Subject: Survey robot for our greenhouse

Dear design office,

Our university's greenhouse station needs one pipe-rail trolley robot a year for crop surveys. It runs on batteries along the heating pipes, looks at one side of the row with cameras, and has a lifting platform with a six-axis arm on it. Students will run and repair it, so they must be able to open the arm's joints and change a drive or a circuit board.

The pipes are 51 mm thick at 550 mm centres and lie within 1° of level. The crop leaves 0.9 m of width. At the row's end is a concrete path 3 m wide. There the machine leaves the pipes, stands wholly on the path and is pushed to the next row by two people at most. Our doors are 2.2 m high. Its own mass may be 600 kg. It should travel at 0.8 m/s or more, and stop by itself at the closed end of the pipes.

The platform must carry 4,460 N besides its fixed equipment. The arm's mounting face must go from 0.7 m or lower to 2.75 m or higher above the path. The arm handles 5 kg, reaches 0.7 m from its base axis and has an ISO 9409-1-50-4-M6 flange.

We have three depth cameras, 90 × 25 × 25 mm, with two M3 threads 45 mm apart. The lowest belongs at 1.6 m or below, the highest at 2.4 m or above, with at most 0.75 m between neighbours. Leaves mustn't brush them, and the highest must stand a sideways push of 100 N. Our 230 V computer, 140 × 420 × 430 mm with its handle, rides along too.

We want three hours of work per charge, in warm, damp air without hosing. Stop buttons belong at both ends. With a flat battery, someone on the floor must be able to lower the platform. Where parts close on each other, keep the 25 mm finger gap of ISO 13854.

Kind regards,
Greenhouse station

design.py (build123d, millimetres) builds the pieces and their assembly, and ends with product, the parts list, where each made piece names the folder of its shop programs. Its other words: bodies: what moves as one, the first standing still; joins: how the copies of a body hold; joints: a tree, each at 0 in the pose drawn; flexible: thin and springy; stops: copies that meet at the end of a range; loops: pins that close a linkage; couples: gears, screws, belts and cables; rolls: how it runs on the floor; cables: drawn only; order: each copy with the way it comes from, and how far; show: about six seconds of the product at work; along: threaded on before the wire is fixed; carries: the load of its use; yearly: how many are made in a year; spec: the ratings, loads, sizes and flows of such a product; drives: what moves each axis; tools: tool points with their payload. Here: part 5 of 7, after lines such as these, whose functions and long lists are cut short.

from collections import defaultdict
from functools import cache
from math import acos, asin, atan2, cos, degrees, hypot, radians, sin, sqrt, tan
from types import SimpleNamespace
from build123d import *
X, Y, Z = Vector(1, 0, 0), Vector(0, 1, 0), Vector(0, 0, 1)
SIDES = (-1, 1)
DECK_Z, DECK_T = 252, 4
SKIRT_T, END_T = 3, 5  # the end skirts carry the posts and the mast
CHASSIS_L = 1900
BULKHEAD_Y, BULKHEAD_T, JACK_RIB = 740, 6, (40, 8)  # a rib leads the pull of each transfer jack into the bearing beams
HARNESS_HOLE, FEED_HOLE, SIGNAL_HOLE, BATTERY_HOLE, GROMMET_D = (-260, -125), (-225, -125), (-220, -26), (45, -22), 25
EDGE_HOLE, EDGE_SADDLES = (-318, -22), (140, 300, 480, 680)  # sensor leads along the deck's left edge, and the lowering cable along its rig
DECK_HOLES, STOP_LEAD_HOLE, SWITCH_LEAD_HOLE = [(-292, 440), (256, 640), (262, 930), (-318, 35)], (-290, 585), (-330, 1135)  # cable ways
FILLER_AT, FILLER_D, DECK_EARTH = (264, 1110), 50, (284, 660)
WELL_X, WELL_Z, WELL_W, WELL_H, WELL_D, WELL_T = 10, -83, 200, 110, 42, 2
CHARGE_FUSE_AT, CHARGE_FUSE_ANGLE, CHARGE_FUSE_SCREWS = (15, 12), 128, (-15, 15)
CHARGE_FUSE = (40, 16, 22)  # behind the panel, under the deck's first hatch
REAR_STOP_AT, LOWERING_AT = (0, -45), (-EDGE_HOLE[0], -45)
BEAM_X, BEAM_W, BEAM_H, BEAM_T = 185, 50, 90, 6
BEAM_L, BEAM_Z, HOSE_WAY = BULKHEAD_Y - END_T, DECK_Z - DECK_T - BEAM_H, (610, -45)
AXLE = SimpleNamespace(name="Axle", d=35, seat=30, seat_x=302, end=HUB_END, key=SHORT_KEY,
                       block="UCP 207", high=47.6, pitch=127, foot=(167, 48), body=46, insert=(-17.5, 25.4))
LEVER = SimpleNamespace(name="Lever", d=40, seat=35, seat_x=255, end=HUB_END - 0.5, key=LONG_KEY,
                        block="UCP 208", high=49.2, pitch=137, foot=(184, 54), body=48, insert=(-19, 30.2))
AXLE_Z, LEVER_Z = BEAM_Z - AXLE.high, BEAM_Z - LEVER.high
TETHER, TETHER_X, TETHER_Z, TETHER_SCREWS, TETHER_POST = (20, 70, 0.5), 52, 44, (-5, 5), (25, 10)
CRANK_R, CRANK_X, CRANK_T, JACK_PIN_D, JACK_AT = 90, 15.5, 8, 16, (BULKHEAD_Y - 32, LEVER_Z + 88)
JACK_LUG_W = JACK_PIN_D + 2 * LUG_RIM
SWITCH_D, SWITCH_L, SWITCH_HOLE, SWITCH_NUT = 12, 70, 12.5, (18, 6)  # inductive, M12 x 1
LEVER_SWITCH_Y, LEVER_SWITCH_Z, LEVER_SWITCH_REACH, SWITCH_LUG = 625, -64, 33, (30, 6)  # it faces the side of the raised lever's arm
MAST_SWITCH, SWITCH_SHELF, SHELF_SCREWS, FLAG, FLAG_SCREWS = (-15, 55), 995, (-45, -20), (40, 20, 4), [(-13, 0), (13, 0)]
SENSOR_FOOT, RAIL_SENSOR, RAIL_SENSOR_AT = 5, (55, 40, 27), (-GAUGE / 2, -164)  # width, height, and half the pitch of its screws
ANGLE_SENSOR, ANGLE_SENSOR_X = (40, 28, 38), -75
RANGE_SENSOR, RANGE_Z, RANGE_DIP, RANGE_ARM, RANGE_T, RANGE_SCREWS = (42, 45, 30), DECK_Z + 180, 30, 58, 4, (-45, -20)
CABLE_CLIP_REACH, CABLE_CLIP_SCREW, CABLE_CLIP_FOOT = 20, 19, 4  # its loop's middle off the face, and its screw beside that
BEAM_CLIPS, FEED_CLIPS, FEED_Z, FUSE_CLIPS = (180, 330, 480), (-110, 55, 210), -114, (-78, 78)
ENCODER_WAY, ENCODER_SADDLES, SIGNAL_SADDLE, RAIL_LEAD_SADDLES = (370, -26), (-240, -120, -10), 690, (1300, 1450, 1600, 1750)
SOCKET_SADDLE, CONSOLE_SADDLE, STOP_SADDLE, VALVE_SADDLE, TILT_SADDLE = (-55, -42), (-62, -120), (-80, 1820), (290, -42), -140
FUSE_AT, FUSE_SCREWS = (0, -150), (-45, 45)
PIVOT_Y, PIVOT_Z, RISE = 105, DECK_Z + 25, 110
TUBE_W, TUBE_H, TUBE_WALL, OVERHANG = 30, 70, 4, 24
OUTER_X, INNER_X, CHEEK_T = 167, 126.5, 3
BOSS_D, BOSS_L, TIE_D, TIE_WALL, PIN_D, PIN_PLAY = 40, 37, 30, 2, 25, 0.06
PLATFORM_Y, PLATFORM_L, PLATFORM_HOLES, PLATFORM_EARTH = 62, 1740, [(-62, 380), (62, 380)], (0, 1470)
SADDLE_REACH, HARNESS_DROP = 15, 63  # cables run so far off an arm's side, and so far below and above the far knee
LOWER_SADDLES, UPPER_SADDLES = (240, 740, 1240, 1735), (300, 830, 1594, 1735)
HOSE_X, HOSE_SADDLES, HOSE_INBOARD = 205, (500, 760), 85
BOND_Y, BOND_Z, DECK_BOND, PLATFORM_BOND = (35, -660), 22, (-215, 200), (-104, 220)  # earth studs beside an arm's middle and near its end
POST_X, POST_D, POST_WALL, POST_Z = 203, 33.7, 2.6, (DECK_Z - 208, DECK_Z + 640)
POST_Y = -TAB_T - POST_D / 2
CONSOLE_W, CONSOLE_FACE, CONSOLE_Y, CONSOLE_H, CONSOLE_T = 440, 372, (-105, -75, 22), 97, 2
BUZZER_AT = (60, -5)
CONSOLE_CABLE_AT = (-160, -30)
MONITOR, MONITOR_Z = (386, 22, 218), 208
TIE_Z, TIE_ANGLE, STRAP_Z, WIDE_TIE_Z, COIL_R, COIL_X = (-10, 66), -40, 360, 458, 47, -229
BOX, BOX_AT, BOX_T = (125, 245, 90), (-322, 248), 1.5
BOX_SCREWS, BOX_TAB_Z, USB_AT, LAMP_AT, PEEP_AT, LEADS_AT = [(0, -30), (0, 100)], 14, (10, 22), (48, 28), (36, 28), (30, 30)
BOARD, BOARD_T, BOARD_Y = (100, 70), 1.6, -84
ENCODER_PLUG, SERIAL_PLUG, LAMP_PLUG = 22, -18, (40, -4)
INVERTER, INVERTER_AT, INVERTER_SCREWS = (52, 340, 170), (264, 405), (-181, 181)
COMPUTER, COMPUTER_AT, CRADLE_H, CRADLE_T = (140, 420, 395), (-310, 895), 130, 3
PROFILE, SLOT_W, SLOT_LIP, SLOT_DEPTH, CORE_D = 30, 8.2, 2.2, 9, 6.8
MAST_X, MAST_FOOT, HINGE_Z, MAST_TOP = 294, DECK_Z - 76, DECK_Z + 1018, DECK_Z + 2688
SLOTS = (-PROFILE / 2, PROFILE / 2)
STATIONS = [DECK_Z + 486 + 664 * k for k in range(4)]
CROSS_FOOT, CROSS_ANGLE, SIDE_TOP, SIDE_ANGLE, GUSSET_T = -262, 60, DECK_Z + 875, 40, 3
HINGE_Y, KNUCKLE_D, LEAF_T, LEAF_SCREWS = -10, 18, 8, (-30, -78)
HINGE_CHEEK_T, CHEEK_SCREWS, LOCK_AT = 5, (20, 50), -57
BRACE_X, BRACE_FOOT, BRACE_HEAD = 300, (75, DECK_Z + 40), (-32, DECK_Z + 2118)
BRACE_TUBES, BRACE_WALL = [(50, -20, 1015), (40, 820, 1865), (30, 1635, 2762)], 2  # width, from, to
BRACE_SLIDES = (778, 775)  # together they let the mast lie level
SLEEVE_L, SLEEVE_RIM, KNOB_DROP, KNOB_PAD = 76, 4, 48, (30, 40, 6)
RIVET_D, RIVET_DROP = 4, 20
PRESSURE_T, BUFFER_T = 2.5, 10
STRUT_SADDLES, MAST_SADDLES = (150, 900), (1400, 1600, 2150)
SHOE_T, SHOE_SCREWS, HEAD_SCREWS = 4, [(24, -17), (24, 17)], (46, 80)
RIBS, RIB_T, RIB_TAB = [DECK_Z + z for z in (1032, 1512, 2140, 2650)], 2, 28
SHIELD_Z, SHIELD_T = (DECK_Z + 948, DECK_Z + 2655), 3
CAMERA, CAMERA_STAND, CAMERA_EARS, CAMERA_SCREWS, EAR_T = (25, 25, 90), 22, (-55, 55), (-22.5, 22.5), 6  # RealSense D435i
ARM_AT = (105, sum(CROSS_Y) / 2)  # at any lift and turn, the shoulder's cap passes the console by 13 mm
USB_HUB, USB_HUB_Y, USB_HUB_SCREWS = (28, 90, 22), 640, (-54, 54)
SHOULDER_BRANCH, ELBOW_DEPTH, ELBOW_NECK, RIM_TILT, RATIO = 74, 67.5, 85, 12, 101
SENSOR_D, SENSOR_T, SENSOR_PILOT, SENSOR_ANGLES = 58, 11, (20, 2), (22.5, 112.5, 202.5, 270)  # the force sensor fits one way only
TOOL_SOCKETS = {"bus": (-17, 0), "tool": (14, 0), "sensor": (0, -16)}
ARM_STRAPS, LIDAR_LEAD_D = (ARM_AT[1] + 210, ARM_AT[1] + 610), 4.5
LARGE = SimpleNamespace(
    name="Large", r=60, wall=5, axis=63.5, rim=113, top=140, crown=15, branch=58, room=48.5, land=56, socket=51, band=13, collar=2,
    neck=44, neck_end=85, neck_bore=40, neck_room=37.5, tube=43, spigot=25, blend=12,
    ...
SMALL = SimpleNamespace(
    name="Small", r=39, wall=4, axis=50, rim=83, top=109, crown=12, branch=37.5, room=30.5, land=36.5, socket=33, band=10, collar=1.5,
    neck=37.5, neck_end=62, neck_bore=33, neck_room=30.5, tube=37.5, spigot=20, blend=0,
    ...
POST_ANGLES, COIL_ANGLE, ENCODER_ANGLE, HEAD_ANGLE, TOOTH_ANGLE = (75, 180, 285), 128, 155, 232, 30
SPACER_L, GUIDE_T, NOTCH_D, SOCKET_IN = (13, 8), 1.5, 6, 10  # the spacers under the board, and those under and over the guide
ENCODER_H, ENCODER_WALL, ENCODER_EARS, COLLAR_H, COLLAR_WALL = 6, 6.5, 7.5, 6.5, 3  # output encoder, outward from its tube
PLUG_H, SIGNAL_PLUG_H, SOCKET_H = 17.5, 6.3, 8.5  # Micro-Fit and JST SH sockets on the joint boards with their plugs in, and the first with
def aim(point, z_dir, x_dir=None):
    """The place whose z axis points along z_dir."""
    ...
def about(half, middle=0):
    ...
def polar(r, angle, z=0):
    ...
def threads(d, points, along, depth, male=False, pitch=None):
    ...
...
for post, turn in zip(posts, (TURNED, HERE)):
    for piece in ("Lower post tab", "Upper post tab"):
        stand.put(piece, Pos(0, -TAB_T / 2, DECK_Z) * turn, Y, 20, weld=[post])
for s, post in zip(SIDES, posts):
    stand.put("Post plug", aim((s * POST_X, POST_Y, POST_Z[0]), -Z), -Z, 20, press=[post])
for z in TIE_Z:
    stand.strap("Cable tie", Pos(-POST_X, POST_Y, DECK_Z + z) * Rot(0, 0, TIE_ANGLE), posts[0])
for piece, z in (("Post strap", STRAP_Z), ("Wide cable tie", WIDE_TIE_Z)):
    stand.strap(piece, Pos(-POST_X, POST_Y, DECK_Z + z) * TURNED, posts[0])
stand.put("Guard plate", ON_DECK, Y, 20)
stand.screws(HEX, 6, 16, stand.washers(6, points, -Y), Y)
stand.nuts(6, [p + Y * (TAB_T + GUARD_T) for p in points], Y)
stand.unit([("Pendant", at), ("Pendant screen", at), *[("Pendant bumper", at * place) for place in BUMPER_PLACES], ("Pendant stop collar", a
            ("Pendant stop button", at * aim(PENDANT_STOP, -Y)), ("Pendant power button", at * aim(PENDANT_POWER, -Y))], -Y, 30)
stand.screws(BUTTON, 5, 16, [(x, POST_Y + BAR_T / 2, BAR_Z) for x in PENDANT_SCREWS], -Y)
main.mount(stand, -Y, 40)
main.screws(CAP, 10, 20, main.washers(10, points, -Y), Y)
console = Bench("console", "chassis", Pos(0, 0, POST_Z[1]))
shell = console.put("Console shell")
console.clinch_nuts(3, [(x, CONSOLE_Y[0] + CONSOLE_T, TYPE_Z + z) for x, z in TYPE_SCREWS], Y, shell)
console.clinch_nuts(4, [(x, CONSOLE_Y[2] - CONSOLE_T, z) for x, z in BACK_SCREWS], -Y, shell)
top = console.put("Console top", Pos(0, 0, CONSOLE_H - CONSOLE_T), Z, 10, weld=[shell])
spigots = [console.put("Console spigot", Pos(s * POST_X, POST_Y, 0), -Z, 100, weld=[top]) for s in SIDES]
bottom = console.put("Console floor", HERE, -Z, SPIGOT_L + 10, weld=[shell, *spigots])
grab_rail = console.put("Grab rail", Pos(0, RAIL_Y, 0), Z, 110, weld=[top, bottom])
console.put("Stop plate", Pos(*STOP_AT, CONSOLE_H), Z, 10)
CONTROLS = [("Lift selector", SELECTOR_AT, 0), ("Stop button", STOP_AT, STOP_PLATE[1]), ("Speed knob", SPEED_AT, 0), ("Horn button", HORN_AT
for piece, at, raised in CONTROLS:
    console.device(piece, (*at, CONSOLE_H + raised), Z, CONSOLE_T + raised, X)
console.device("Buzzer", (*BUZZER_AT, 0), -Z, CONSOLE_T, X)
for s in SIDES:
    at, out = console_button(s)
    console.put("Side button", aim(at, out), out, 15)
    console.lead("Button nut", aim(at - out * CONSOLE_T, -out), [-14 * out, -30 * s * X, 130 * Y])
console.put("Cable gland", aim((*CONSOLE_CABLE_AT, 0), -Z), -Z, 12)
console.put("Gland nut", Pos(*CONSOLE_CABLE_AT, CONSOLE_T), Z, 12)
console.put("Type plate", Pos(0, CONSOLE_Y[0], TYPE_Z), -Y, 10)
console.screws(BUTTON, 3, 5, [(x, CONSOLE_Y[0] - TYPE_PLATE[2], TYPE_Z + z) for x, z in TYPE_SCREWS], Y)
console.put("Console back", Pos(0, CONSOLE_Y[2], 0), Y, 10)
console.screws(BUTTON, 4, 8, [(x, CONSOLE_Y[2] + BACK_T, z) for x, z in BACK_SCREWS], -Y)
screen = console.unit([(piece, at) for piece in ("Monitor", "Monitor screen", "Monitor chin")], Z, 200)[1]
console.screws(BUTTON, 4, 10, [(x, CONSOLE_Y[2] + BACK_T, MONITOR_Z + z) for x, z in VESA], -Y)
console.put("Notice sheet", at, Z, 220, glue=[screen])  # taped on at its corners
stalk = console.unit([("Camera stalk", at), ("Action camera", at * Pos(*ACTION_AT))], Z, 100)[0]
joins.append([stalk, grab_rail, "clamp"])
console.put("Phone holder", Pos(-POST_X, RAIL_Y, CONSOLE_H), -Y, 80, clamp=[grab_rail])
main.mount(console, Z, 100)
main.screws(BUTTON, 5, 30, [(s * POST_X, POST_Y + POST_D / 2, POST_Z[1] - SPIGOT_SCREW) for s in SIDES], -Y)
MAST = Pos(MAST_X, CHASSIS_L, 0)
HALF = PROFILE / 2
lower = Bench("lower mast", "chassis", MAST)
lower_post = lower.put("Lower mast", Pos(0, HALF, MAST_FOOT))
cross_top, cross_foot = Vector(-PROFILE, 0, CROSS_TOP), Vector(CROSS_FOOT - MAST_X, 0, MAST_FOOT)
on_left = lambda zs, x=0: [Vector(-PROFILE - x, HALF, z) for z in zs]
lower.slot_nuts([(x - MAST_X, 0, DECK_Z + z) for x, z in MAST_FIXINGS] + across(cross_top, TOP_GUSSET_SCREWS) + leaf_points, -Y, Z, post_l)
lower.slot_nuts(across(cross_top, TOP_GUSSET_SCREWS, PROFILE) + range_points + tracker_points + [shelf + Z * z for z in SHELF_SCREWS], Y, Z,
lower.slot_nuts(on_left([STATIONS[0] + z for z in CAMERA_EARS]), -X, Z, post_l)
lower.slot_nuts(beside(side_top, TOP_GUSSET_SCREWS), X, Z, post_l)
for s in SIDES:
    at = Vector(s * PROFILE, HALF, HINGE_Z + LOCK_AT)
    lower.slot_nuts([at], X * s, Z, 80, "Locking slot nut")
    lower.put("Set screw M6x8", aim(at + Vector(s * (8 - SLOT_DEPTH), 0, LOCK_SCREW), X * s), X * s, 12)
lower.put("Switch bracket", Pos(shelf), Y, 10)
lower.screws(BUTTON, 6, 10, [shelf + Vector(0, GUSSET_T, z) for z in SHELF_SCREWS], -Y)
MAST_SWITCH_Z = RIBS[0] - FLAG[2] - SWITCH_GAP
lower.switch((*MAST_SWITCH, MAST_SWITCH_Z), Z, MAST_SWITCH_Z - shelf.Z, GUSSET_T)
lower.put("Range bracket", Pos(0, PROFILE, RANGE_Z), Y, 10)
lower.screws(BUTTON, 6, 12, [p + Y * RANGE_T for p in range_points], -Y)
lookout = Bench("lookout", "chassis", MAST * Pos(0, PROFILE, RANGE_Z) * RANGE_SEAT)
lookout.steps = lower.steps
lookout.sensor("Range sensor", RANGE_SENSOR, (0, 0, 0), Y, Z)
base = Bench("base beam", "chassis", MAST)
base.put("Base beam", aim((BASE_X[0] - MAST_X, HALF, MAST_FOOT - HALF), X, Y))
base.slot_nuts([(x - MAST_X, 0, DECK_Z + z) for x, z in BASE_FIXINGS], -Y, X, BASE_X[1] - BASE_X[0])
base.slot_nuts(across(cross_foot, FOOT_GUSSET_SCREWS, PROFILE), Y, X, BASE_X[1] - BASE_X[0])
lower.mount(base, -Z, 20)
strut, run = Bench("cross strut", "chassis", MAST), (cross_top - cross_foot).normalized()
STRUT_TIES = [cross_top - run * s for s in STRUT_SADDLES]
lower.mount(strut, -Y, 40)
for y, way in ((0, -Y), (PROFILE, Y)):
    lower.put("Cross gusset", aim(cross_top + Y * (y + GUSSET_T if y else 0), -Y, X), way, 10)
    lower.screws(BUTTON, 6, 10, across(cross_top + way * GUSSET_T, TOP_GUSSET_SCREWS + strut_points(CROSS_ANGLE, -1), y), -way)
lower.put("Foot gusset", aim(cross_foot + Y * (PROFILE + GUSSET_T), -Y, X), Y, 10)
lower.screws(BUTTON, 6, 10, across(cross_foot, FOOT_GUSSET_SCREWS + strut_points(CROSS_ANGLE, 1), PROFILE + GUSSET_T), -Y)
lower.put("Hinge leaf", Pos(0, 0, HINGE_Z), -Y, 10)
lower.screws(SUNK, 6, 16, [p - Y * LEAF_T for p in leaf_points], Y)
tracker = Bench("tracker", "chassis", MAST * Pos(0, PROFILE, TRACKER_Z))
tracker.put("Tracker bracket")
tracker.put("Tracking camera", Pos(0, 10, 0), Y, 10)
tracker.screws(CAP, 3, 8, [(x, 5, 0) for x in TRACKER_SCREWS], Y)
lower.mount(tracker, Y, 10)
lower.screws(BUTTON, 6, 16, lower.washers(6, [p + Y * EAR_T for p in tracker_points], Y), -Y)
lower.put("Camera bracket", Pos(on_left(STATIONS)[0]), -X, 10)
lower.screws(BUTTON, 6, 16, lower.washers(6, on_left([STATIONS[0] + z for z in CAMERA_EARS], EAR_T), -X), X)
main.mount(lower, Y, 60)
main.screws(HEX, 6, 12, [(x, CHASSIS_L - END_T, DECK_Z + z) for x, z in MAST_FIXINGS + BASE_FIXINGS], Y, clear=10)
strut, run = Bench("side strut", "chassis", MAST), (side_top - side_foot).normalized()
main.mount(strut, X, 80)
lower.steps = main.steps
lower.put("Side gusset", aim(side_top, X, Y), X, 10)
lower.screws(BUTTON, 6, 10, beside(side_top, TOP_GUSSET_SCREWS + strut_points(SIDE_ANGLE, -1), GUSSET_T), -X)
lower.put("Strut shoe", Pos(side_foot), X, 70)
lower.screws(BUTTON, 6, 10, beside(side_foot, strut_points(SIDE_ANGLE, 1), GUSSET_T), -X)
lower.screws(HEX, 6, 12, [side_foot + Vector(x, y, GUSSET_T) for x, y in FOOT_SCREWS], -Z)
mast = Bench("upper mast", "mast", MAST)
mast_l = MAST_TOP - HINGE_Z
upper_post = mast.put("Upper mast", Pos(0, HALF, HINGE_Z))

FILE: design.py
head_points = [Vector(x, 0, BRACE_HEAD[1] + z) for x in SLOTS for z in HEAD_SCREWS]
rib_points = [Vector(x, PROFILE, z + way * RIB_SCREW_Z) for z, way in zip(RIBS, RIB_WAYS) for x in SLOTS]
mast.slot_nuts(head_points, -Y, Z, mast_l)
mast.slot_nuts(rib_points, Y, Z, mast_l)
mast.slot_nuts(on_left([HINGE_Z + z for z in CHEEK_SCREWS] + [at + z for at in STATIONS[1:] for z in CAMERA_EARS]), -X, Z, mast_l)
mast.slot_nuts([(PROFILE, HALF, HINGE_Z + z) for z in CHEEK_SCREWS], X, Z, mast_l)
mast.put("Mast cap", Pos(0, HALF, MAST_TOP), Z, 12, press=[upper_post])
cheeks = {}
for s in SIDES:
    cheeks[s] = mast.put("Hinge cheek", Pos(s * (PROFILE + HINGE_CHEEK_T / 2), 0, HINGE_Z), X * s, 10)
    mast.screws(BUTTON, 6, 12, [(s * (PROFILE + HINGE_CHEEK_T), HALF, HINGE_Z + z) for z in CHEEK_SCREWS], X * -s)
mast.put("Brace head", Pos(0, 0, BRACE_HEAD[1]), -Y, 10)
mast.screws(BUTTON, 6, 10, [p - Y * GUSSET_T for p in head_points], Y)
for k, at in enumerate(on_left(STATIONS[1:])):
    station = Bench(f"camera {k + 1}", "mast", MAST * Pos(at))
    station.put("Camera bracket")
    station.unit([(piece, Pos(-CAMERA_STAND, 0, 0)) for piece in ("Depth camera", "Depth camera glass")], -X, 10)
    station.screws(CAP, 3, 8, [(5 - CAMERA_STAND, 0, z) for z in CAMERA_SCREWS], -X)
    mast.mount(station, -X, 10)
    mast.screws(BUTTON, 6, 16, mast.washers(6, [at + Vector(-EAR_T, 0, z) for z in CAMERA_EARS], -X), X)
mast.saddles(on_left([DECK_Z + z for z in MAST_SADDLES]), -X, Z, upper_post)
for z, way in zip(RIBS, RIB_WAYS):
    rib = Bench(f"rib at {z}", "mast", MAST * Pos(0, 0, z))
    sheet = rib.put("Shield rib" if way > 0 else "Top shield rib")
    for at, out in SHIELD_FIXINGS:
        rib.clinch_nuts(4, [at - out * RIB_T + Z * way * RIB_SCREW_Z], -out, sheet)
    if z == RIBS[0]:
        rib.put("Mast flag", Pos(*MAST_SWITCH, 0), -Z, 10)
        rib.screws(BUTTON, 4, 6, under(shifted(MAST_SWITCH, FLAG_SCREWS), RIB_T), -Z)
    mast.mount(rib, Y, 10)
mast.screws(BUTTON, 6, 10, [p + Y * RIB_T for p in rib_points], -Y)
mast.put("Leaf shield", HERE, Y, 700)
for at, out in SHIELD_FIXINGS:
    mast.screws(BUTTON, 4, 8, mast.washers(4, [at + out * SHIELD_T + Z * (z + way * RIB_SCREW_Z) for z, way in zip(RIBS, RIB_WAYS)], out), -out)
main.mount(mast, Z, 120)
hinge, outside = Vector(0, HINGE_Y, HINGE_Z), PROFILE + HINGE_CHEEK_T
lower.screws(CAP, 8, 80, [hinge + X * outside], -X, "mast")
lower.nuts(8, [hinge - X * outside], -X, "mast")
for s in SIDES:
    knob = lower.put("Hinge knob", aim((s * outside, HALF, HINGE_Z + LOCK_AT), X * s), X * s, 15)
FOLD = 90
lower.joint("mast fold", "hinge", "chassis", "mast", hinge, X, (0, FOLD), holds_by=[knob, cheeks[1]])
stops.append({"joint": "mast fold", "at": 0, "between": [upper_post, lower_post]})

# Telescopic brace, built from its thinnest tube outward
foot = Vector(BRACE_X, *BRACE_FOOT)
BRACE, STAGES = aim(foot, BRACE_RUN, X), ["brace outer", "brace middle", "brace inner"]
brace = Bench("inner stage", STAGES[2], BRACE)
inside = brace.put("Inner brace tube")
for stage, size in ((1, "Middle"), (0, "Outer")):
    w, _, mouth = BRACE_TUBES[stage]
    sleeve = brace.put(f"{size} mouth sleeve", Pos(0, 0, mouth), -Z, mouth - BRACE_TUBES[stage + 1][1] + 10, STAGES[stage])
    tail = brace.put(f"{size} tail sleeve", Pos(0, 0, BRACE_TUBES[stage + 1][1]), -Z, 180, STAGES[stage + 1], glue=[inside])
    face, turn = Vector(0, -BRACE_TUBES[stage + 1][0] / 2, mouth - KNOB_DROP), (Z, X)[stage]
    plate = brace.put("Pressure plate", aim(face, -Y, turn), -Y, 10, STAGES[stage])
    outer = Bench(f"{size.lower()} stage", STAGES[stage], BRACE)
    tube = outer.put(f"{size} brace tube")
    outer.put("Knob pad", aim((0, -w / 2, face.Z), -Y, turn), -Y, 10, weld=[tube])
    if stage:
        plug = Bench("brace stop", STAGES[stage], BRACE)
        stop = plug.put("Brace stop")
        buffer = plug.put("Brace buffer", Pos(0, 0, BUFFER_Z), Z, 10, glue=[stop])
        outer.mount(plug, -Z, 50)
        joins.append([stop, tube, "glue"])
        stops.append({"joint": f"{STAGES[2]} slide", "at": BRACE_SLIDES[stage], "between": [inside, buffer]})
    outer.mount(brace, Z, 260)
    joins.append([sleeve, tube, "glue"])
    for s in SIDES:
        outer.put("Push rivet", aim((s * w / 2, 0, mouth - RIVET_DROP), X * s), X * s, 8, press=[tube])
    outer.put("Brace knob", aim(face - Y * (PRESSURE_T + 14), -Y), -Y, 20)
    outer.joint(f"{STAGES[stage + 1]} slide", "slide", STAGES[stage], STAGES[stage + 1], (0, 0, mouth), -Z, (0, BRACE_SLIDES[stage]), holds_by=[plate, inside])
    brace, inside = outer, tube
for s, turn in zip(SIDES, (TURNED, HERE)):
    main.put("Brace shoe", Pos(BRACE_X + s * SHOE_X, BRACE_FOOT[0], DECK_Z) * turn, Z, 70)
    main.screws(HEX, 6, 16, [(BRACE_X + s * (SHOE_X + x), BRACE_FOOT[0] + y, DECK_Z + SHOE_T) for x, y in SHOE_SCREWS], -Z)
brace.put("Brace plug", Pos(0, 0, BRACE_TUBES[2][2]), Z, 15, STAGES[2], press=["Inner brace tube-1"])
main.mount(brace, -Y, 120)
main.screws(CAP, 10, 75, main.washers(10, [foot + X * (SHOE_X + SHOE_T)], X), -X)
main.nuts(10, [foot - X * (SHOE_X + SHOE_T)], -X)
head, gap = Vector(MAST_X, CHASSIS_L + BRACE_HEAD[0], BRACE_HEAD[1]), PROFILE - GUSSET_T
SPACERS = {s: gap - s * (BRACE_X - MAST_X) - BRACE_TUBES[2][0] / 2 - 0.2 for s in SIDES}
for s, piece in zip(SIDES, ("Long brace spacer", "Short brace spacer")):
    main.put(piece, aim(head + X * s * gap, X * -s), -Y, 40, "mast")
main.screws(CAP, 8, 70, [head + X * PROFILE], -X, "mast")
main.nuts(8, [head - X * PROFILE], -X, "mast")
joints.insert(-2, {"name": "brace swing", "type": "hinge", "on": "chassis", "moves": STAGES[0], "at": list(foot), "axis": [1, 0, 0], "range": [0, 13]})
main.loop(STAGES[2], "mast", (BRACE_X, head.Y, head.Z))


# ---------------------------------------------------------------- Cables and hoses
# Supply rails
#   24 V 110 Ah: two batteries, 160 A fuse and key switch, to the trolley controller's bus; 25 mm2 leads
#   24 V 22 A to the gearmotor and its brake, from the controller's bridge; 110 A to the pump by 16 mm2 leads, and 2 A to its valves;
#     all three lie behind the main contactor
#   24 V 1 A to the trolley's sensors, its switches and the buzzer, from a fused output
#   24 V 55 A to the inverter, from a fused output of the controller
#   24 V 16 A from the charging socket, through its own 20 A fuse to the battery's side of the key switch, so that it charges with the key out;
#     the gauge hangs on the same fuse, and the minus returns by the controller's minus bar, which is never switched
#   230 V 5 A from the inverter, behind its RCD, to the computer, the monitor and the arm controller, whose lead is screened;
#     chassis, platform and the four scissor frames are earthed
#   48 V 12 A from the arm controller, with the joint bus, from board to board through the six wire tubes; 12 V to the router and the USB hub
#   24 V 1 A for the tool connector and 3.3 V for the force sensor, made on the tool board; the 48 V and the joint bus end there
#   5 V by USB from the computer to the interface board, which feeds the wheel encoder, and by active leads to the four cameras on the mast;
#     the lidar hangs on the hub
#   the action camera runs on its own cell
# Drivers and inputs
#   each arm motor, brake solenoid and pair of encoders: its joint board, by four short leads; force sensor and tool connector: tool board
#   wheel encoder: interface board, which passes the counts, the lift's height and the computer's serial commands to and from the trolley controller
#   console stop, rear stop, selector, speed knob, buttons and buzzer: trolley controller; pendant stop: arm controller
#   the stop lead joins the two controllers, so that each of the three stops opens the main contactor and cuts the arm's 48 V:
#     gearmotor and pump stop, the brakes close, and the lowering valve and the jacks' valve spring shut
#   tilt switch: trolley controller, which won't lift on a slope of over 2 degrees
#   lift angle sensor: trolley controller; less the chassis's tilt it gives the height, and stops the pump short of the stroke's end;
#     lowering is held to 0.15 m/s, and over the last 300 mm to 0.05 m/s with the buzzer sounding
#   lift-down switch: trolley controller; unless it is made, travel is held to 0.1 m/s and the jacks are locked
#   two lever switches and the mast switch: trolley controller, which lifts only with the transfer wheels up and the mast upright
#   range and rail sensors, one of each at both ends: trolley controller; unless the range sensor ahead and both rail sensors see the pipe,
#     travel is held to 0.25 m/s, reckoned on the flange where a rail sensor sees none.
#     Toward the mast's end it stops where the pipe ends, in 67 of the 255 mm by which the rail sensor leads the driven axle
#   the charging socket's pilot contact: trolley controller, which won't drive, lift or jack while a plug is in

cables = []
BLACK_LEAD, RED_LEAD, GREY_LEAD, WHITE_LEAD = "black rubber", "#b02020 plastic", "#8a8c8a plastic", "#d8d2c8 plastic"
BLUE_LEAD, EARTH_LEAD = "#1468c8 plastic", "#8fb820 plastic"


def spots(*way, body="chassis", frame=ON_DECK):
    """Corners as (body, point); a body's name or a frame holds for the corners after it, and a list is corners already."""
    found = []
    for item in way:
        if isinstance(item, str):
            body = item
        elif isinstance(item, Location):
            frame = item
        else:
            found += item if isinstance(item, list) else [(body, (frame * Pos(Vector(item))).position)]
    return found

def cable(d, finish, *way, widest=8):
    """Lays a cable along corners, each rounded as widely as its legs allow, up to so many diameters; a point on a straight holds it there."""
    owners, points = zip(*spots(*way))
    legs = [b - a for a, b in zip(points, points[1:])]
    ways = [leg.normalized() for leg in legs]
    halves = [0, *(tan(radians(a.get_angle(b)) / 2) for a, b in zip(ways, ways[1:])), 0]
    through = [(owners[0], points[0], ways[0])]
    for k in range(1, len(legs)):
        if halves[k] < 1e-4:
            through.append((owners[k], points[k], ways[k]))
        else:
            r = min(widest * d, *(legs[n].length / (halves[n] + halves[n + 1]) for n in (k - 1, k)))
            before, after = ways[k - 1], ways[k]
            middle = points[k] + (after - before).normalized() * r * (hypot(1, halves[k]) - 1)
            arc = [(points[k] - before * r * halves[k], before), (middle, (before + after).normalized()), (points[k] + after * r * halves[k], after)]
            through += [(owners[k], *spot) for spot in (arc if halves[k] > 0.3 else arc[::2])]
    through.append((owners[-1], points[-1], ways[-1]))
    kept = [spot for spot, after in zip(through[1:], through[2:]) if (spot[1] - after[1]).length > d / 4 and (spot[1] - points[0]).length > d / 4]
    cables.append({"d": d, "finish": finish, "through": [[body, [round(c, 2) for c in at], [round(c, 4) for c in to]] for body, at, to in (through[0], *kept, through[-1])]})


# Under the deck
NEAR, FAR = lambda y: y, lambda y: CHASSIS_L - y
HARNESS_X, HARNESS_Z, UNDER_DECK = BEAM_T + CABLE_CLIP_REACH - BEAM_X, HOSE_WAY[1], -DECK_T - SADDLE_REACH
ON_BULKHEAD, BEHIND_WELL = BULKHEAD_Y - CABLE_CLIP_REACH, END_T + WELL_D + SADDLE_REACH
INVERTER_FRONT, INVERTER_BACK = about(INVERTER[1] / 2, INVERTER_AT[1])


def along_the_beam(end, in_holes, in_clips):
    """From the trolley controller through a bulkhead and the left beam's web, and along the beam, whose flange lies between it and the shafts.
    The lead has a place in the two grommets, and one in the clips."""
    (u, v), (x, z) = in_holes, (HARNESS_X + in_clips[0], HARNESS_Z + in_clips[1])
    outside, inside, web, level = u - BEAM_X - 35, u - BEAM_X + 42, HOSE_WAY[0] + u, HARNESS_Z + v
    way = [*[(HARNESS_HOLE[0] + u, y, HARNESS_HOLE[1] + v) for y in (810, 690)], (outside, web + 38 + v, level - 47), *[(at, web, level) for at in (outside, -BEAM_X, inside)],
           (inside, web - 33, level), (inside, 555, z), *[(x, y, z) for y in (BEAM_CLIPS[-1] + 25, BEAM_CLIPS[0] - 8)]]
    return spots(*[(x, end(y), z) for x, y, z in way])


def to_signal_hole(lane, end):
    """From the trolley controller's top, through the near bulkhead, to the saddle in front of it."""
    x = SIGNAL_HOLE[0] + lane
    return spots((x, end, -55), (x, end, -33), (x, 765, -33), *[(x, SIGNAL_SADDLE + y, UNDER_DECK) for y in (18, -20 - lane / 3)])


# Batteries, main fuse, key switch and controller
cable(10, RED_LEAD, (-19, 1086, -20), (19, 1086, -20))
cable(10, RED_LEAD, (31, 805, -20), *[(BATTERY_HOLE[0], y, BATTERY_HOLE[1]) for y in (770, 686)], (122, 686, -100), *[(x, ON_BULKHEAD, FUSE_AT[1]) for x in (122, 36)], widest=3.2)
cable(10, RED_LEAD, *[(x, ON_BULKHEAD, FUSE_AT[1]) for x in (-36, -122)], (-122, 620, -75), (-126, 555, HARNESS_Z), *[(HARNESS_X + 6, y, HARNESS_Z) for y in (BEAM_CLIPS[-1] + 25, 138)],
      (-47, 120, -86), (-47, 77, -86), widest=3.2)
cable(10, RED_LEAD, along_the_beam(NEAR, (-4.5, 0), (-6, 0)), (HARNESS_X - 6, 126, HARNESS_Z), (-57, 108, -86), (-57, 77, -86), widest=3.2)
cable(10, BLACK_LEAD, (-31, 805, -20), (-42, 765, -22), (-235, 765, -22), (-235, 850, -22), (-235, 850, -55))
# Charging: from the key switch's battery stud to the fuse, and on to the socket; a twin lead takes its minus and its pilot contact to the controller
FUSE_IN, FUSE_OUT = ([Vector(*CHARGE_FUSE_AT, -z) + polar(s, CHARGE_FUSE_ANGLE) for z in (CHARGE_FUSE[2], 48)] for s in CHARGE_FUSE_SCREWS[::-1])
cable(5, RED_LEAD, (-45, 77, -79), (-45, 95, -79), WELL, *FUSE_IN[::-1])
cable(5, RED_LEAD, WELL, *FUSE_OUT, ON_DECK, (66, 95, -79), (66, 70, -79))
cable(8, BLACK_LEAD, along_the_beam(NEAR, (4.5, 4.5), (0, 7)), (HARNESS_X, 140, -30), (HARNESS_X, BEHIND_WELL, -30), *[(x, BEHIND_WELL, SOCKET_SADDLE[1]) for x in (-90, -25)],
      (25, 105, -42), (78, 105, -74), (78, 70, -74), widest=3.2)
cable(3, BLACK_LEAD, (7, 70, -103), (7, 95, -103), (65, 95, -88), (65, 70, -88))
# Pump, valves, gearmotor, rear stop and inverter
for lane, colour in ((4.1, RED_LEAD), (-4.1, BLACK_LEAD)):
    cable(8, colour, *[(x, y, z + lane) for x, y, z in ((-245, 810, -70), (-245, 767, -70), (-120, 767, -70), (130, 767, -42), (215, 767, -42), (262, 767, -32), (262, 820, -32))])
cable(5, GREY_LEAD, (-256, 810, -70), (-256, 760, -70), (-120, 760, -70), *[(x, 760, VALVE_SADDLE[1]) for x in (130, 325)], (352, 760, -80), (352, 897, -80))
cable(9, BLACK_LEAD, along_the_beam(FAR, (0, -2.5), (0, -2.5)), (HARNESS_X, 1760, HARNESS_Z - 2.5), (-60, 1760, -92), (0, 1760, -92), widest=3.2)
cable(5, BLACK_LEAD, along_the_beam(FAR, (0, 4.5), (0, 4.5)), (HARNESS_X, 1750, HARNESS_Z + 4.5), *[(x, STOP_SADDLE[1], UNDER_DECK) for x in (HARNESS_X, -50)],
      *[(REAR_STOP_AT[0], y, REAR_STOP_AT[1]) for y in (STOP_SADDLE[1], 1868)], widest=5.8)
FEED_X, FEED_Y = DECK_HOLES[1]
cable(12, BLACK_LEAD, *[(FEED_HOLE[0], y, FEED_HOLE[1]) for y in (810, 690)], *[(x, ON_BULKHEAD, FEED_Z) for x in (-150, FEED_X)],
      (FEED_X, FEED_Y, FEED_Z), (FEED_X, FEED_Y, 70), (FEED_X, INVERTER_BACK, 70), widest=3.2)
# The encoder's and the controller's leads to the interface board
BOARD_END = BOX_AT[1] + BOARD_Y + BOARD[1] / 2
cable(5, GREY_LEAD, *[(TETHER_X, y, AXLE_Z - DECK_Z) for y in (320, ENCODER_WAY[0])], *[(x, ENCODER_WAY[0], UNDER_DECK) for x in (TETHER_X, -289)],
      (-289, 440, UNDER_DECK), (-289, 440, 30), (-289, 300, 30), *[(BOX_AT[0] + ENCODER_PLUG, y, 20) for y in (240, BOARD_END)], widest=3.6)
cable(5, GREY_LEAD, to_signal_hole(-7, 870), *[(STOP_LEAD_HOLE[0] - 6, STOP_LEAD_HOLE[1], z) for z in (-22, 30)], (-295, 330, 30), *[(BOX_AT[0] + SERIAL_PLUG, y, 20) for y in (250, BOARD_END)])

# From the trolley's sensors to its controller
cable(4, GREY_LEAD, *[(x, CHASSIS_L - BULKHEAD_Y + SADDLE_REACH, FUSE_AT[1]) for x in (-36, -190)], *[(HARNESS_HOLE[0] + 7, y, HARNESS_HOLE[1] - 3) for y in (1180, 1090)], widest=4)
SWITCH_TAIL = [(LEVER_SWITCH_X + SWITCH_L + x, LEVER_SWITCH_Y, LEVER_SWITCH_Z + z) for x, z in ((0, 0), (13, 0), (13, 28))]
cable(4, GREY_LEAD, *SWITCH_TAIL, to_signal_hole(6.5, 825)[::-1])
cable(4, GREY_LEAD, *[(x, FAR(y), z) for x, y, z in SWITCH_TAIL], *[(SIGNAL_HOLE[0] - 5, y, z) for y, z in ((1220, -26), (1070, -26), (1070, -55))])
cable(4, GREY_LEAD, *[(RAIL_SENSOR_AT[0], 1872, z) for z in (RAIL_SENSOR_AT[1] + RAIL_SENSOR[0] / 2, -60)],
      *[(SIGNAL_HOLE[0], y, z) for y, z in ((1790, UNDER_DECK), (1270, UNDER_DECK), (1200, -26), (1070, -26), (1070, -55))])
cable(4, GREY_LEAD, "lower outer frame", (ANGLE_SENSOR_X, 254, 64), (ANGLE_SENSOR_X, 215, 64), (-HOSE_INBOARD, 150, 20), "chassis", (-204, 150, 12), (-204, 500, 4), (-225, 560, 22),
      *[(STOP_LEAD_HOLE[0] + 6, STOP_LEAD_HOLE[1], z) for z in (22, -22)], to_signal_hole(2.5, 840)[::-1])


def below_deck(lane):
    """Along the deck's left edge, and down to the trolley controller."""
    x, y = SWITCH_LEAD_HOLE[0] + lane, SWITCH_LEAD_HOLE[1]
    return spots((x, 1650, 4), (x, 1200, 4), (x, 1170, 25), (x, y, 25), (x, y, -40), (-300 + lane, 1120, -110), (-300 + lane, 1090, -110))


cable(4, GREY_LEAD, *[(x, LIFT_SWITCH.Y, PIVOT_Z - DECK_Z) for x in (LIFT_SWITCH.X - SWITCH_L, SWITCH_LEAD_HOLE[0] + 5)], below_deck(5))
cable(4, GREY_LEAD, lookout.frame, *[(-RANGE_SENSOR[0] / 2 - x, 20, 0) for x in (0, 35)], ON_DECK, (212, 1885, 150), (170, 1880, 5), (-150, 1875, 4), (SWITCH_LEAD_HOLE[0] - 5, 1850, 4), below_deck(-5))


def along_the_edge(lane):
    """From the console's end, under the deck's left edge, to the trolley controller's top."""
    x = EDGE_HOLE[0] + lane
    return spots((x, 110, UNDER_DECK), (x, 770, UNDER_DECK), (x + 28 + lane, 850, UNDER_DECK), (x + 28 + lane, 850, -55))


cable(4, GREY_LEAD, *[(RAIL_SENSOR_AT[0], 28, z) for z in (RAIL_SENSOR_AT[1] + RAIL_SENSOR[0] / 2, -60)], along_the_edge(3))
cable(4, GREY_LEAD, console_lookout.frame, *[(RANGE_SENSOR[0] / 2 + x, 20, 0) for x in (0, 20)], ON_DECK,
      *[(EDGE_HOLE[0] - 3, 35, z) for z in (110, UNDER_DECK)], along_the_edge(-3), widest=4)

# Hoses from the power pack
for end, name, way in zip(ENDS, ("near", "far"), (1, -1)):
    side = end * ON_DECK
    for port, lane in ((665, 1), (568, -1)):
        x = 220 - 5 * lane
        cable(8, BLACK_LEAD, side, (way * x, 915, -26), (way * x, 700, -26), (way * x, HOSE_WAY[0] + 5 * lane, HOSE_WAY[1]),
              (way * 130, HOSE_WAY[0] + 5 * lane, HOSE_WAY[1]), f"{name} jack barrel", *[(way * x, port, JACK_AT[1] - DECK_Z) for x in (80, 35)], widest=3.2)
# The lift's hose crosses to the scissor beside its fixed pivot, where the scissor moves least
cable(10, BLACK_LEAD, (262, 930, -38), (262, 930, 40), (HOSE_X, 850, SADDLE_REACH), (HOSE_X, 150, SADDLE_REACH),
      "lower outer frame", (HOSE_INBOARD, 150, 20), (HOSE_INBOARD, 220, 60), (HOSE_INBOARD, 428, 60), "ram barrel", (46.5, 428, 59), widest=3.2)
# The release cable runs from the lowering valve to the pull knob on the console's end
cable(5, BLACK_LEAD, *[(LOWERING_AT[0], y, z) for y, z in ((895, -52), (850, -52), (770, UNDER_DECK), (115, UNDER_DECK), (60, LOWERING_AT[1]), (32, LOWERING_AT[1]))])

# Console
TIE = Vector(-POST_X, POST_Y) + polar(POST_D / 2 + 4, TIE_ANGLE)
cable(8, GREY_LEAD, along_the_beam(NEAR, (4.5, -4.5), (0, -7)), (HARNESS_X, 150, HARNESS_Z - 7), (HARNESS_X, 120, -72), *[(x, BEHIND_WELL, -72) for x in (HARNESS_X, -113)],
      *[(x, BEHIND_WELL, CONSOLE_SADDLE[1]) for x in (-93, -22)], (-22, BEHIND_WELL, -185), (-60, 15, -198), (-140, -25, -192), (-180, -35, -135),
      (-184, -42, -75), TIE + Z * (TIE_Z[0] - 25), TIE + Z * (TIE_Z[1] + 30), (-152, -45, 220), (-158, -45, 400), (-160, -35, 540), (*CONSOLE_CABLE_AT, 590), (*CONSOLE_CABLE_AT, 648))
IN_CONSOLE = Pos(0, 0, POST_Z[1])
for k, (_, at, raised) in enumerate(CONTROLS):
    cable(2.5, BLACK_LEAD, IN_CONSOLE, (*CONSOLE_CABLE_AT, 8), (*CONSOLE_CABLE_AT, 38 - 4 * k), (*at, 38 - 4 * k), (*at, CONSOLE_H + raised - 32))
cable(2.5, BLACK_LEAD, IN_CONSOLE, (*CONSOLE_CABLE_AT, 8), (*CONSOLE_CABLE_AT, 50), (*BUZZER_AT, 50), (*BUZZER_AT, 32))
for s in SIDES:
    at, out = console_button(s)
    cable(2.5, BLACK_LEAD, IN_CONSOLE, (*CONSOLE_CABLE_AT, 8), (*CONSOLE_CABLE_AT, 30), (s * 135, -10, 45), at - out * 35, at - out * 10)

# On the deck


def up_the_post(lane):
    """Beside the left post, clear of the scissor's ends, and into the monitor's side."""
    x, y, z = -POST_X - POST_D / 2 - 3.4, POST_Y + 3.5 * lane, 785 - 8 * lane
    return spots((x, y, 290), (x, y, 540), (-228, 11 + 4 * lane, 630), (-228, 11 + 4 * lane, z), (-MONITOR[0] / 2, 11 + 4 * lane, z))


def on_computer(x, z):
    """Into its near end, so far from its middle."""
    return spots(*[(COMPUTER_AT[0] + x, COMPUTER_AT[1] - COMPUTER[1] / 2 - y, z) for y in (50, 0)])


def across_the_front(lane):
    return spots((90, -10, 4 + lane), (20, -12, lane - 20), (-70, -12, lane - 24), (-125, -10, 6 + lane), (-170, 6, 7 + lane))


# Mains to the computer, round the front of the right post, and to the monitor, behind it
cable(7, BLACK_LEAD, (254, INVERTER_FRONT, 30), (254, 130, 30), (236, 20, 14), (234, -48, 8), (175, -48, 4), across_the_front(0),
      (-236, 30, 6), (-236, 545, 6), (-238, 590, 160), on_computer(43, 200))
cable(7, BLACK_LEAD, (245, INVERTER_FRONT, 30), (245, 130, 30), (216, 14, 15), (150, 4, 15), across_the_front(9), (-232, 10, 20), (-232, POST_Y - 3.5, 110), up_the_post(-1))
cable(6, BLACK_LEAD, on_computer(57, 230)[::-1], (-242, 60, 170), (-223.3, POST_Y + 3.5, 200), up_the_post(1))
cable(3, EARTH_LEAD, *[(DECK_EARTH[0], y, z) for y, z in ((DECK_EARTH[1] - 16, 3), (INVERTER_BACK + 45, 3), (INVERTER_BACK + 22, 25), (INVERTER_BACK, 25))])
# What the interface box's lead has to spare hangs in the posts' strap as a coil
COIL = [(COIL_X - 1.1 * k, POST_Y + COIL_R * (1 + u), STRAP_Z - 10 + COIL_R * v) for k, (u, v) in enumerate([(-1, 1), (1, 1), (1, -1), (-1, -1)] * 3)][:10]
cable(4.5, WHITE_LEAD, (-312, 129, 22), (-312, 80, 22), (-256, 40, 10), (-240, POST_Y, 110), (COIL_X, POST_Y, 250), *COIL, (-254, 100, 160), (-254, 100, 6),
      (-250, 540, 6), (-262, 580, 6), on_computer(18, 160), widest=11)
cable(2, BLACK_LEAD, box.frame, (LAMP_AT[0], 10 - BOX[1] / 2, LAMP_AT[1]), (LAMP_AT[0], -102, LAMP_AT[1]), *[(LAMP_PLUG[0], BOARD_Y + LAMP_PLUG[1], z) for z in (36, 23.6)])


def up_the_scissor(s, lane):
    """Over the fixed pivot, along a lower arm, round the outside of the far knee, back along an upper arm and up through the platform.
    Each crossing is a free loop"""
    outer, inner, (hole_x, hole_y) = s * (OUTER_X + TUBE_W / 2 + SADDLE_REACH), s * (INNER_X - TUBE_W / 2 - SADDLE_REACH), PLATFORM_HOLES[1]
    low, high, top = KNEE_Z - DECK_Z - HARNESS_DROP + lane, KNEE_Z - DECK_Z + HARNESS_DROP - lane, 262 + lane
    return spots((outer, 70, low), "lower outer frame", *[(outer, y, low) for y in (150, LOWER_SADDLES[-1] + 8, 1784 - lane)],
                 "upper inner frame", *[(inner, y, high) for y in (1784 - lane, UPPER_SADDLES[-1] + 8, 137 - lane)], (inner, 137 - lane, top),
                 "platform", (s * hole_x, 300, top), (s * hole_x, hole_y - lane, top), (s * hole_x, hole_y - lane, 334 + lane))


def to_cabinet(x):
    return spots("platform", (x, 520, 302), (x, 1560, 302), (x, 1560, 357))


def round_to_scissor(s, lane):
    """Turns back in front of the scissor's pivot."""
    low = KNEE_Z - DECK_Z - HARNESS_DROP + lane
    return spots((s * 248, 28, low), (s * (OUTER_X + TUBE_W / 2 + SADDLE_REACH), 28, low), up_the_scissor(s, lane))


cable(7, BLACK_LEAD, (0, -75, 287), (0, -75, 245), (45, -60, 220), (130, -50, 210), (138, -36, 100), (160, -15, 50), (197, 18, 60), (197, 50, 67.5), up_the_scissor(1, -4.5), to_cabinet(67))
cable(8, BLACK_LEAD, (248, INVERTER_FRONT, 76), round_to_scissor(1, 4), to_cabinet(57))
cable(6, BLUE_LEAD, on_computer(53, 155)[::-1], (-248, 480, 78), round_to_scissor(-1, 6), to_cabinet(-57))
cable(5, GREY_LEAD, to_signal_hole(-2, 855), (*STOP_LEAD_HOLE, -22), (*STOP_LEAD_HOLE, 0), (*STOP_LEAD_HOLE, 66), (-248, 480, 66), round_to_scissor(-1, -6), to_cabinet(-67))
cable(5, BLACK_LEAD, "platform", (-180, 535, 372), (-180, 600, 372), (-120, 680, 360), (-120, 780, 302), to_cabinet(-120)[1:])
cable(3, EARTH_LEAD, "platform", (0, PLATFORM_EARTH[1] + 16, 300), (0, 1560, 300), (0, 1560, 357))
# Earth braids join deck, frames and platform. They cross at the pivots, and above the middle ones lie in the open V
ON_OUTER, ON_INNER, BRAID_Y, BRAID_END = -OUTER_X - TUBE_W / 2 - 3, TUBE_W / 2 + 3 - INNER_X, BOND_Y[0] + 30, BOND_Y[1] - 16
for outer, inner in ((lower_outer, lower_inner), (upper_outer, upper_inner)):
    over = lambda s, x, edge: [(x, s * (BOND_Y[0] + 16), BOND_Z), (x, s * BRAID_Y, BOND_Z), (x, s * BRAID_Y, 50), (edge, s * BRAID_Y, 50)]
    cable(3, EARTH_LEAD, outer.frame, outer.body, *over(1, ON_OUTER, -150), inner.body, *over(-1, ON_INNER, -143)[::-1])
cable(3, EARTH_LEAD, *[(DECK_BOND[0], DECK_BOND[1] - y, 3) for y in (16, 100)], (DECK_BOND[0], 90, 30), lower_outer.frame, lower_outer.body,
      (-210, -795, -20), (-208, -770, BOND_Z), (ON_OUTER - 4, -710, BOND_Z), (ON_OUTER, BRAID_END - 15, BOND_Z), (ON_OUTER, BRAID_END, BOND_Z))
cable(3, EARTH_LEAD, upper_inner.frame, upper_inner.body, (ON_INNER, BRAID_END, BOND_Z), (ON_INNER, BRAID_END - 15, BOND_Z), (PLATFORM_BOND[0], -715, BOND_Z), (PLATFORM_BOND[0], -780, BOND_Z),
      ON_DECK, "platform", (PLATFORM_BOND[0], 165, 250), *[(PLATFORM_BOND[0], y, 291) for y in (130, PLATFORM_BOND[1] - 16)])
# An active lead brings USB to the hub on the platform, which has its own 12 V
HUB_X, HUB_Z = USB_HUB_AT.X + 13, USB_HUB_AT.Z - DECK_Z
cable(LIDAR_LEAD_D, BLACK_LEAD, on_computer(62, 138)[::-1], (-238, 520, 76), (-248, 440, 72), round_to_scissor(-1, 0)[:-1],
      "platform", (-PLATFORM_HOLES[1][0], PLATFORM_HOLES[1][1], 320), (-100, 470, 320), (HUB_X, 540, HUB_Z - 7), (HUB_X, USB_HUB_Y - USB_HUB[1] / 2, HUB_Z - 7))
cable(4, BLACK_LEAD, "platform", (HUB_X, USB_HUB_Y + USB_HUB[1] / 2, HUB_Z), (HUB_X, 740, HUB_Z), (-135, 820, 302), to_cabinet(-135)[1:])
# The lidar's own lead, 2 m long, is strapped to the arm's tubes. Its loops allow half a turn each way; while it is plugged in, the controller's limits are set to that
ON_UPPER, ON_FORE = (size.tube + LIDAR_LEAD_D / 2 for size in (LARGE, SMALL))
cable(LIDAR_LEAD_D, BLACK_LEAD, "platform", *[(HUB_X, y, HUB_Z + 7) for y in (USB_HUB_Y - USB_HUB[1] / 2, 520)],
      Pos(0, ARM_AT[1], J2.position.Z), (-120, 170, -175), (-185, 110, -130), "shoulder", (-170, 10, 20), "upper arm", (UPPER_X, 60, 90), (UPPER_X, 160, ON_UPPER), (UPPER_X, 280, ON_UPPER), (20, 410, 120),
      "forearm", (FORE_X, 550, ON_FORE), (FORE_X, 660, ON_FORE), (40, 740, 110), "wrist 1", (-110, 730, 70), "wrist 2", (-120, 650, -20), "tool flange", (-75, 690, -44), (-59, 690, -44))

# Mast: the cameras' leads run down to blue extensions, which loop past the hinge into one sleeve
SLEEVE_AT, LEAD_X = (122, 1915, 985), MAST_X - PROFILE - SADDLE_REACH
for k, z in enumerate(STATIONS[1:]):
    z, y = z - DECK_Z - CAMERA[2] / 2, 1906 + 6 * k
    top = spots("mast", (230, 1915, z), (230, 1915, z - (35 if k else 22)))
    for station in STATIONS[k:0:-1]:
        at = station - DECK_Z
        top += spots("mast", (LEAD_X, y, at + 530), (LEAD_X, y, at + 150), (LEAD_X + 5 * k - 3, 1895, at + 90), (LEAD_X + 5 * k - 3, 1895, at - (25 if station == STATIONS[1] else 70)))
    if k:
        cable(4.5, BLACK_LEAD, top)
    loop = [(150 + 12 * k, 1905, 1060 - 14 * k), (110 + 4 * k, 1915, 1050 - 12 * k)] if k else [(190, 1905, 1070), (160, 1905, 1100), (105, 1915, 1055)]
    cable(4.5, BLUE_LEAD, top[-1:] if k else top, "mast", *[(LEAD_X + 5 * k - 3, 1895, 1100)] * bool(k), *loop, (SLEEVE_AT[0] + 3 * (k - 1), 1915, 1005), SLEEVE_AT)
# The sleeve hangs in a bow that is long enough for the folded mast
UP_STRUT = (cross_top - cross_foot).normalized()
ON_STRUT = [at + Vector(MAST_X, CHASSIS_L - SADDLE_REACH, -DECK_Z) + run * 45 for at, run in zip(STRUT_TIES, (UP_STRUT, -UP_STRUT))]
cable(10, BLACK_LEAD, "mast", SLEEVE_AT, (122, 1915, 940), "chassis", (140, 2010, 890), (175, 1885, 850), (205, 1885, 800), *ON_STRUT,
      (-300, 1800, 7), (-300, 1200, 7), (-300, 1170, 200), (-300, 1105, 200))
BESIDE_SLEEVE = UP_STRUT.cross(Y) * -7.2
cable(4, GREY_LEAD, *[(MAST_X + MAST_SWITCH[0], CHASSIS_L + MAST_SWITCH[1], MAST_SWITCH_Z - DECK_Z - SWITCH_L - drop) for drop in (0, 50)], (215, 1945, 885), (215, 1885, 860),
      *[at + BESIDE_SLEEVE for at in (Vector(205, 1885, 800), *ON_STRUT)], (-310, 1800, 12), below_deck(0))
cable(4.5, BLACK_LEAD, (240, 1946, 360), (200, 1946, 360), (200, 1880, 250), (150, 1870, 6), (-200, 1850, 4), (-270, 1780, 4), (-270, 1200, 4), (-270, 1165, 180), (-270, 1105, 180))


# Inside the arm. The leads are flat, of silicone wires side by side. Their crimped contacts are threaded first, and then clicked into their plugs
def plug_loop(size, at):
    """From the top of the loop under the cap, down through the plug to the socket at that place on the board."""
    return [(*at, board_z(size) + BOARD_T + z) for z in (PLUG_H + 3 * size.lead, PLUG_H, SOCKET_H)]


def past_board(size, at):
    """Beside the board's edge, from a socket toward the branch."""
    return min(size.board_flat, sqrt(size.board ** 2 - at[1] ** 2)) + 4, at[1]


def through_joint(k):
    """From the output flange, up the wire tube and over the guide onto the board."""
    _, size, frame, housed, output = AXES[k]
    return spots(frame, LINKS[output], (0, 0, -size.web - 2), LINKS[housed], plug_loop(size, (0, 0))[0], *plug_loop(size, size.inlet))


def to_branch(k):
    """From the board, over its edge, down past the motor and into the branch."""
    _, size, frame, housed, _ = AXES[k]
    edge = past_board(size, size.outlet)
    return spots(frame, LINKS[housed], *plug_loop(size, size.outlet)[::-1], plug_loop(size, edge)[0], (*edge, size.axis))


def signal_lead(size, angle, start, rise, z):
    """Outward from a radius at the height z, up at another, and over into its plug on the board."""
    plug, socket = board_z(size) + BOARD_T + SIGNAL_PLUG_H, size.board - SOCKET_IN
    return [polar(r, angle, at) for r, at in ((start, z), (rise, z), (rise, plug + 6), (socket, plug + 6), (socket, plug))]


cable(8, BLACK_LEAD, to_cabinet(ARM_AT[0])[::-1], "platform", (150, 440, 400), (214, 340, 430), *[(ARM_AT[0] + x, ARM_AT[1], 430) for x in (109, 50)], widest=3.2)
cable(LARGE.lead, RED_LEAD, "platform", (ARM_AT[0] + 50, ARM_AT[1], 430), (*ARM_AT, 430), through_joint(0))
cable(LARGE.lead, RED_LEAD, to_branch(0), through_joint(1))
cable(LARGE.lead, RED_LEAD, to_branch(1), to_branch(2)[::-1])
cable(SMALL.lead, RED_LEAD, through_joint(2)[::-1], J3, "forearm", (0, 0, -ELBOW_DEPTH), to_branch(3)[::-1])
for k in (3, 4):
    cable(SMALL.lead, RED_LEAD, through_joint(k)[::-1], to_branch(k + 1)[::-1])
ON_TOOL_BOARD = TOOL_BOARD_Z + BOARD_T + 2
cable(SMALL.lead, RED_LEAD, through_joint(5)[::-1], J6, "tool flange", (0, 0, ON_TOOL_BOARD + 1), (TOOL_SOCKETS["bus"][0] + 6, 0, ON_TOOL_BOARD + 1))
cable(0.8, BLACK_LEAD, J6, "tool flange", *[(TOOL_SOCKETS["tool"][0] + x, 0, ON_TOOL_BOARD) for x in (4, 7)], *[(SMALL.branch - x, 0, -TOOL_PLUG_Z) for x in (10, 7)])
cable(0.8, BLACK_LEAD, J6, "tool flange", (0, -2.5, SENSOR_Z + SENSOR_T + SENSOR_PILOT[1]), (0, -2.5, ON_TOOL_BOARD), (0, TOOL_SOCKETS["sensor"][1] + 4, ON_TOOL_BOARD))
for _, size, frame, housed, _ in AXES:
    edge, low, case = past_board(size, size.motor), size.rear[1] + 6, size.wire[0] + ENCODER_WALL
    cable(size.lead, BLACK_LEAD, frame, LINKS[housed], (*size.motor, size.stator[3]), (*size.motor, low), (*edge, low), plug_loop(size, edge)[0], *plug_loop(size, size.motor))
    cable(0.8, BLACK_LEAD, frame, LINKS[housed], *signal_lead(size, HEAD_ANGLE, size.star[0] + 7, size.board, low))
    cable(0.8, BLACK_LEAD, frame, LINKS[housed], *signal_lead(size, ENCODER_ANGLE, case, case + 3, guide_z(size) - ENCODER_H / 2))
    for s, colour in zip(SIDES, (RED_LEAD, BLACK_LEAD)):
        way = signal_lead(size, COIL_ANGLE, size.star[0] + 2 + size.coil[0], size.board, low)
        cable(0.9, colour, frame, LINKS[housed], *[p + polar(s * 0.5, COIL_ANGLE + 90) for p in way])


# ---------------------------------------------------------------- Materials, finishes and bought units

STEEL, S355, C45, ALLOY_STEEL, ACETAL = "mild steel S235", "structural steel S355", "steel C45", "alloy steel 42CrMo4", "acetal (POM)"
SPRING_STEEL = "stainless spring steel 301"
ALLOY, SHEET_ALLOY, EXTRUSION, CASTING = "aluminium 6061-T6", "aluminium 5052-H32", "aluminium 6063-T6", "aluminium A356"
NAVY, ORANGE, SLATE, ARM_GREY = "#1d2638 paint", "#e2560f paint", "#353e3f paint", "#5d5f60 paint"
SKY, BLACK, RED, ZINC, ALU = "#7fb2d2 plastic", "black plastic", "#c8222a plastic", "zinc steel", "aluminium"
PANEL_THREAD = threads(22, [(0, 0, 0)], -Z, 14, True)
PROP = "indexing plunger 16 mm on a foot, with a detent at both ends of its stroke"
PILLOW, LEVER_PILLOW = (f"pillow block bearing {shaft.block}" for shaft in (AXLE, LEVER))
GEARMOTOR, ENCODER = "DC motor 24 V 370 W with 24:1 worm gear, spring brake and 35 mm hollow shaft", "hollow-shaft incremental encoder 35 mm, 5 V"
JACK, RAM = "hydraulic cylinder 40/20, double-acting, stroke 44", "hydraulic cylinder 63/40, single-acting, with breather and hose-burst valve, stroke 715"
ARM_CONTROLLER, TEACH_PENDANT, DISPLAY = "arm controller 230 V to 48 V 600 W", "teach pendant with stop button", "monitor 17 inch 230 V 20 W, VESA 75"
ACTION, LIDAR, DEPTH_CAMERA = "action camera on a flexible jaw clamp", "lidar camera RealSense L515, USB 5 V", "depth camera RealSense D435i, USB 5 V"
MOTORS = {"Large": "frameless brushless motor 85 x 26, 48 V, 2.3 N m", "Small": "frameless brushless motor 49 x 18, 48 V, 0.5 N m"}
SOLENOIDS = {"Large": "pin solenoid 12 V 3 W with hardened 4 mm pin and return spring", "Small": "pin solenoid 12 V 2 W with hardened 3 mm pin and return spring"}
OUTPUT_ENCODERS = {size.name: f"absolute hollow-shaft encoder 3.3 V, 19 bit, with its own bearings, bore {2 * size.wire[0]}" for size in (LARGE, SMALL)}
GEARS = {"Large": "strain wave reducer size 25, 101:1, with crossed roller bearing", "Small": "strain wave reducer size 14, 101:1, with crossed roller bearing"}


def made(folder, material, finish):
    return {"folder": folder, "material": material, "finish": finish}


def bought(name, finish, grams, tapped=None, **more):
    return {"bought": name, "finish": finish, "grams": grams, **({"threads": tapped} if tapped else {}), **more}


def weld_nut(d, grams):
    return bought(f"weld nut DIN 929 M{d}", "steel", grams, threads(d, [(0, 0, -0.7)], Z, WELD_NUTS[d][1] + 0.7))


def hexagon_spacer(length, grams):
    return bought(f"hexagon spacer M3x{length}, male-female", "brass", grams, threads(3, [(0, 0, 0)], -Z, 6, True) + threads(3, [(0, 0, length)], -Z, 7))


def collar_thread(size):
    return threads(3, [(-size.wire[0], 0, GUIDE_T + COLLAR_H - 2.5)], -X, COLLAR_WALL)

if __name__ == "__main__":
    assembly = Compound(children=[
        *[at * make_weld_nut(5) for at in places["Weld nut M5"]],  # Weld nut M5
        *[at * make_weld_nut(6) for at in places["Weld nut M6"]],  # Weld nut M6
        *[at * make_weld_nut(8) for at in places["Weld nut M8"]],  # Weld nut M8
        *[at * make_weld_nut(10) for at in places["Weld nut M10"]],  # Weld nut M10
        *[at * make_weld_nut(12) for at in places["Weld nut M12"]],  # Weld nut M12
        *[at * make_deck() for at in places["Deck"]],  # Deck
        *[at * make_front_skirt() for at in places["Front skirt"]],  # Front skirt
        *[at * make_rear_skirt() for at in places["Rear skirt"]],  # Rear skirt
        *[at * make_side_skirt() for at in places["Side skirt"]],  # Side skirt
        *[at * make_bulkhead() for at in places["Bulkhead"]],  # Bulkhead
        *[at * make_battery_tray() for at in places["Battery tray"]],  # Battery tray
        *[at * make_switch_well() for at in places["Switch well"]],  # Switch well
        *[at * make_bearing_beam(-1) for at in places["Left bearing beam"]],  # Left bearing beam
        *[at * make_bearing_beam(1) for at in places["Right bearing beam"]],  # Right bearing beam
        *[at * make_pin_lug(JACK_PIN_D, BULKHEAD_Y - JACK_AT[0], JACK_LUG_W) for at in places["Jack lug"]],  # Jack lug
        *[at * make_jack_rib() for at in places["Jack rib"]],  # Jack rib
        *[at * make_drive_bracket() for at in places["Drive bracket"]],  # Drive bracket
        *[at * make_tether_post() for at in places["Tether post"]],  # Tether post
        *[at * make_switch_lug() for at in places["Switch lug"]],  # Switch lug
        *[at * make_pin_lug(PIN_D, PIVOT_Z - DECK_Z, 64) for at in places["Deck lug"]],  # Deck lug
        *[at * make_slide_channel(True) for at in places["Deck channel"]],  # Deck channel
        *[at * make_service_cover() for at in places["Service cover"]],  # Service cover
        *[at * make_side_cover() for at in places["Side cover"]],  # Side cover
        *[at * make_battery_stop() for at in places["Battery stop"]],  # Battery stop
        *[at * make_clinch_nut(3) for at in places["Clinch nut M3"]],  # Clinch nut M3
        *[at * make_clinch_nut(4) for at in places["Clinch nut M4"]],  # Clinch nut M4
        *[at * make_clinch_nut(6) for at in places["Clinch nut M6"]],  # Clinch nut M6
        *[at * make_set_screw(6, 6) for at in places["Set screw M6x6"]],  # Set screw M6x6
        *[at * make_set_screw(6, 8) for at in places["Set screw M6x8"]],  # Set screw M6x8
        *[at * make_set_screw(3, 3) for at in places["Set screw M3x3"]],  # Set screw M3x3
        *[at * make_battery_clamp() for at in places["Battery clamp"]],  # Battery clamp
        *[at * make_cover_lock() for at in places["Cover lock"]],  # Cover lock
        *[at * make_grommet(3) for at in places["Grommet 3 mm"]],  # Grommet 3 mm
        *[at * make_grommet(4) for at in places["Grommet 4 mm"]],  # Grommet 4 mm
        *[at * make_grommet(6) for at in places["Grommet 6 mm"]],  # Grommet 6 mm
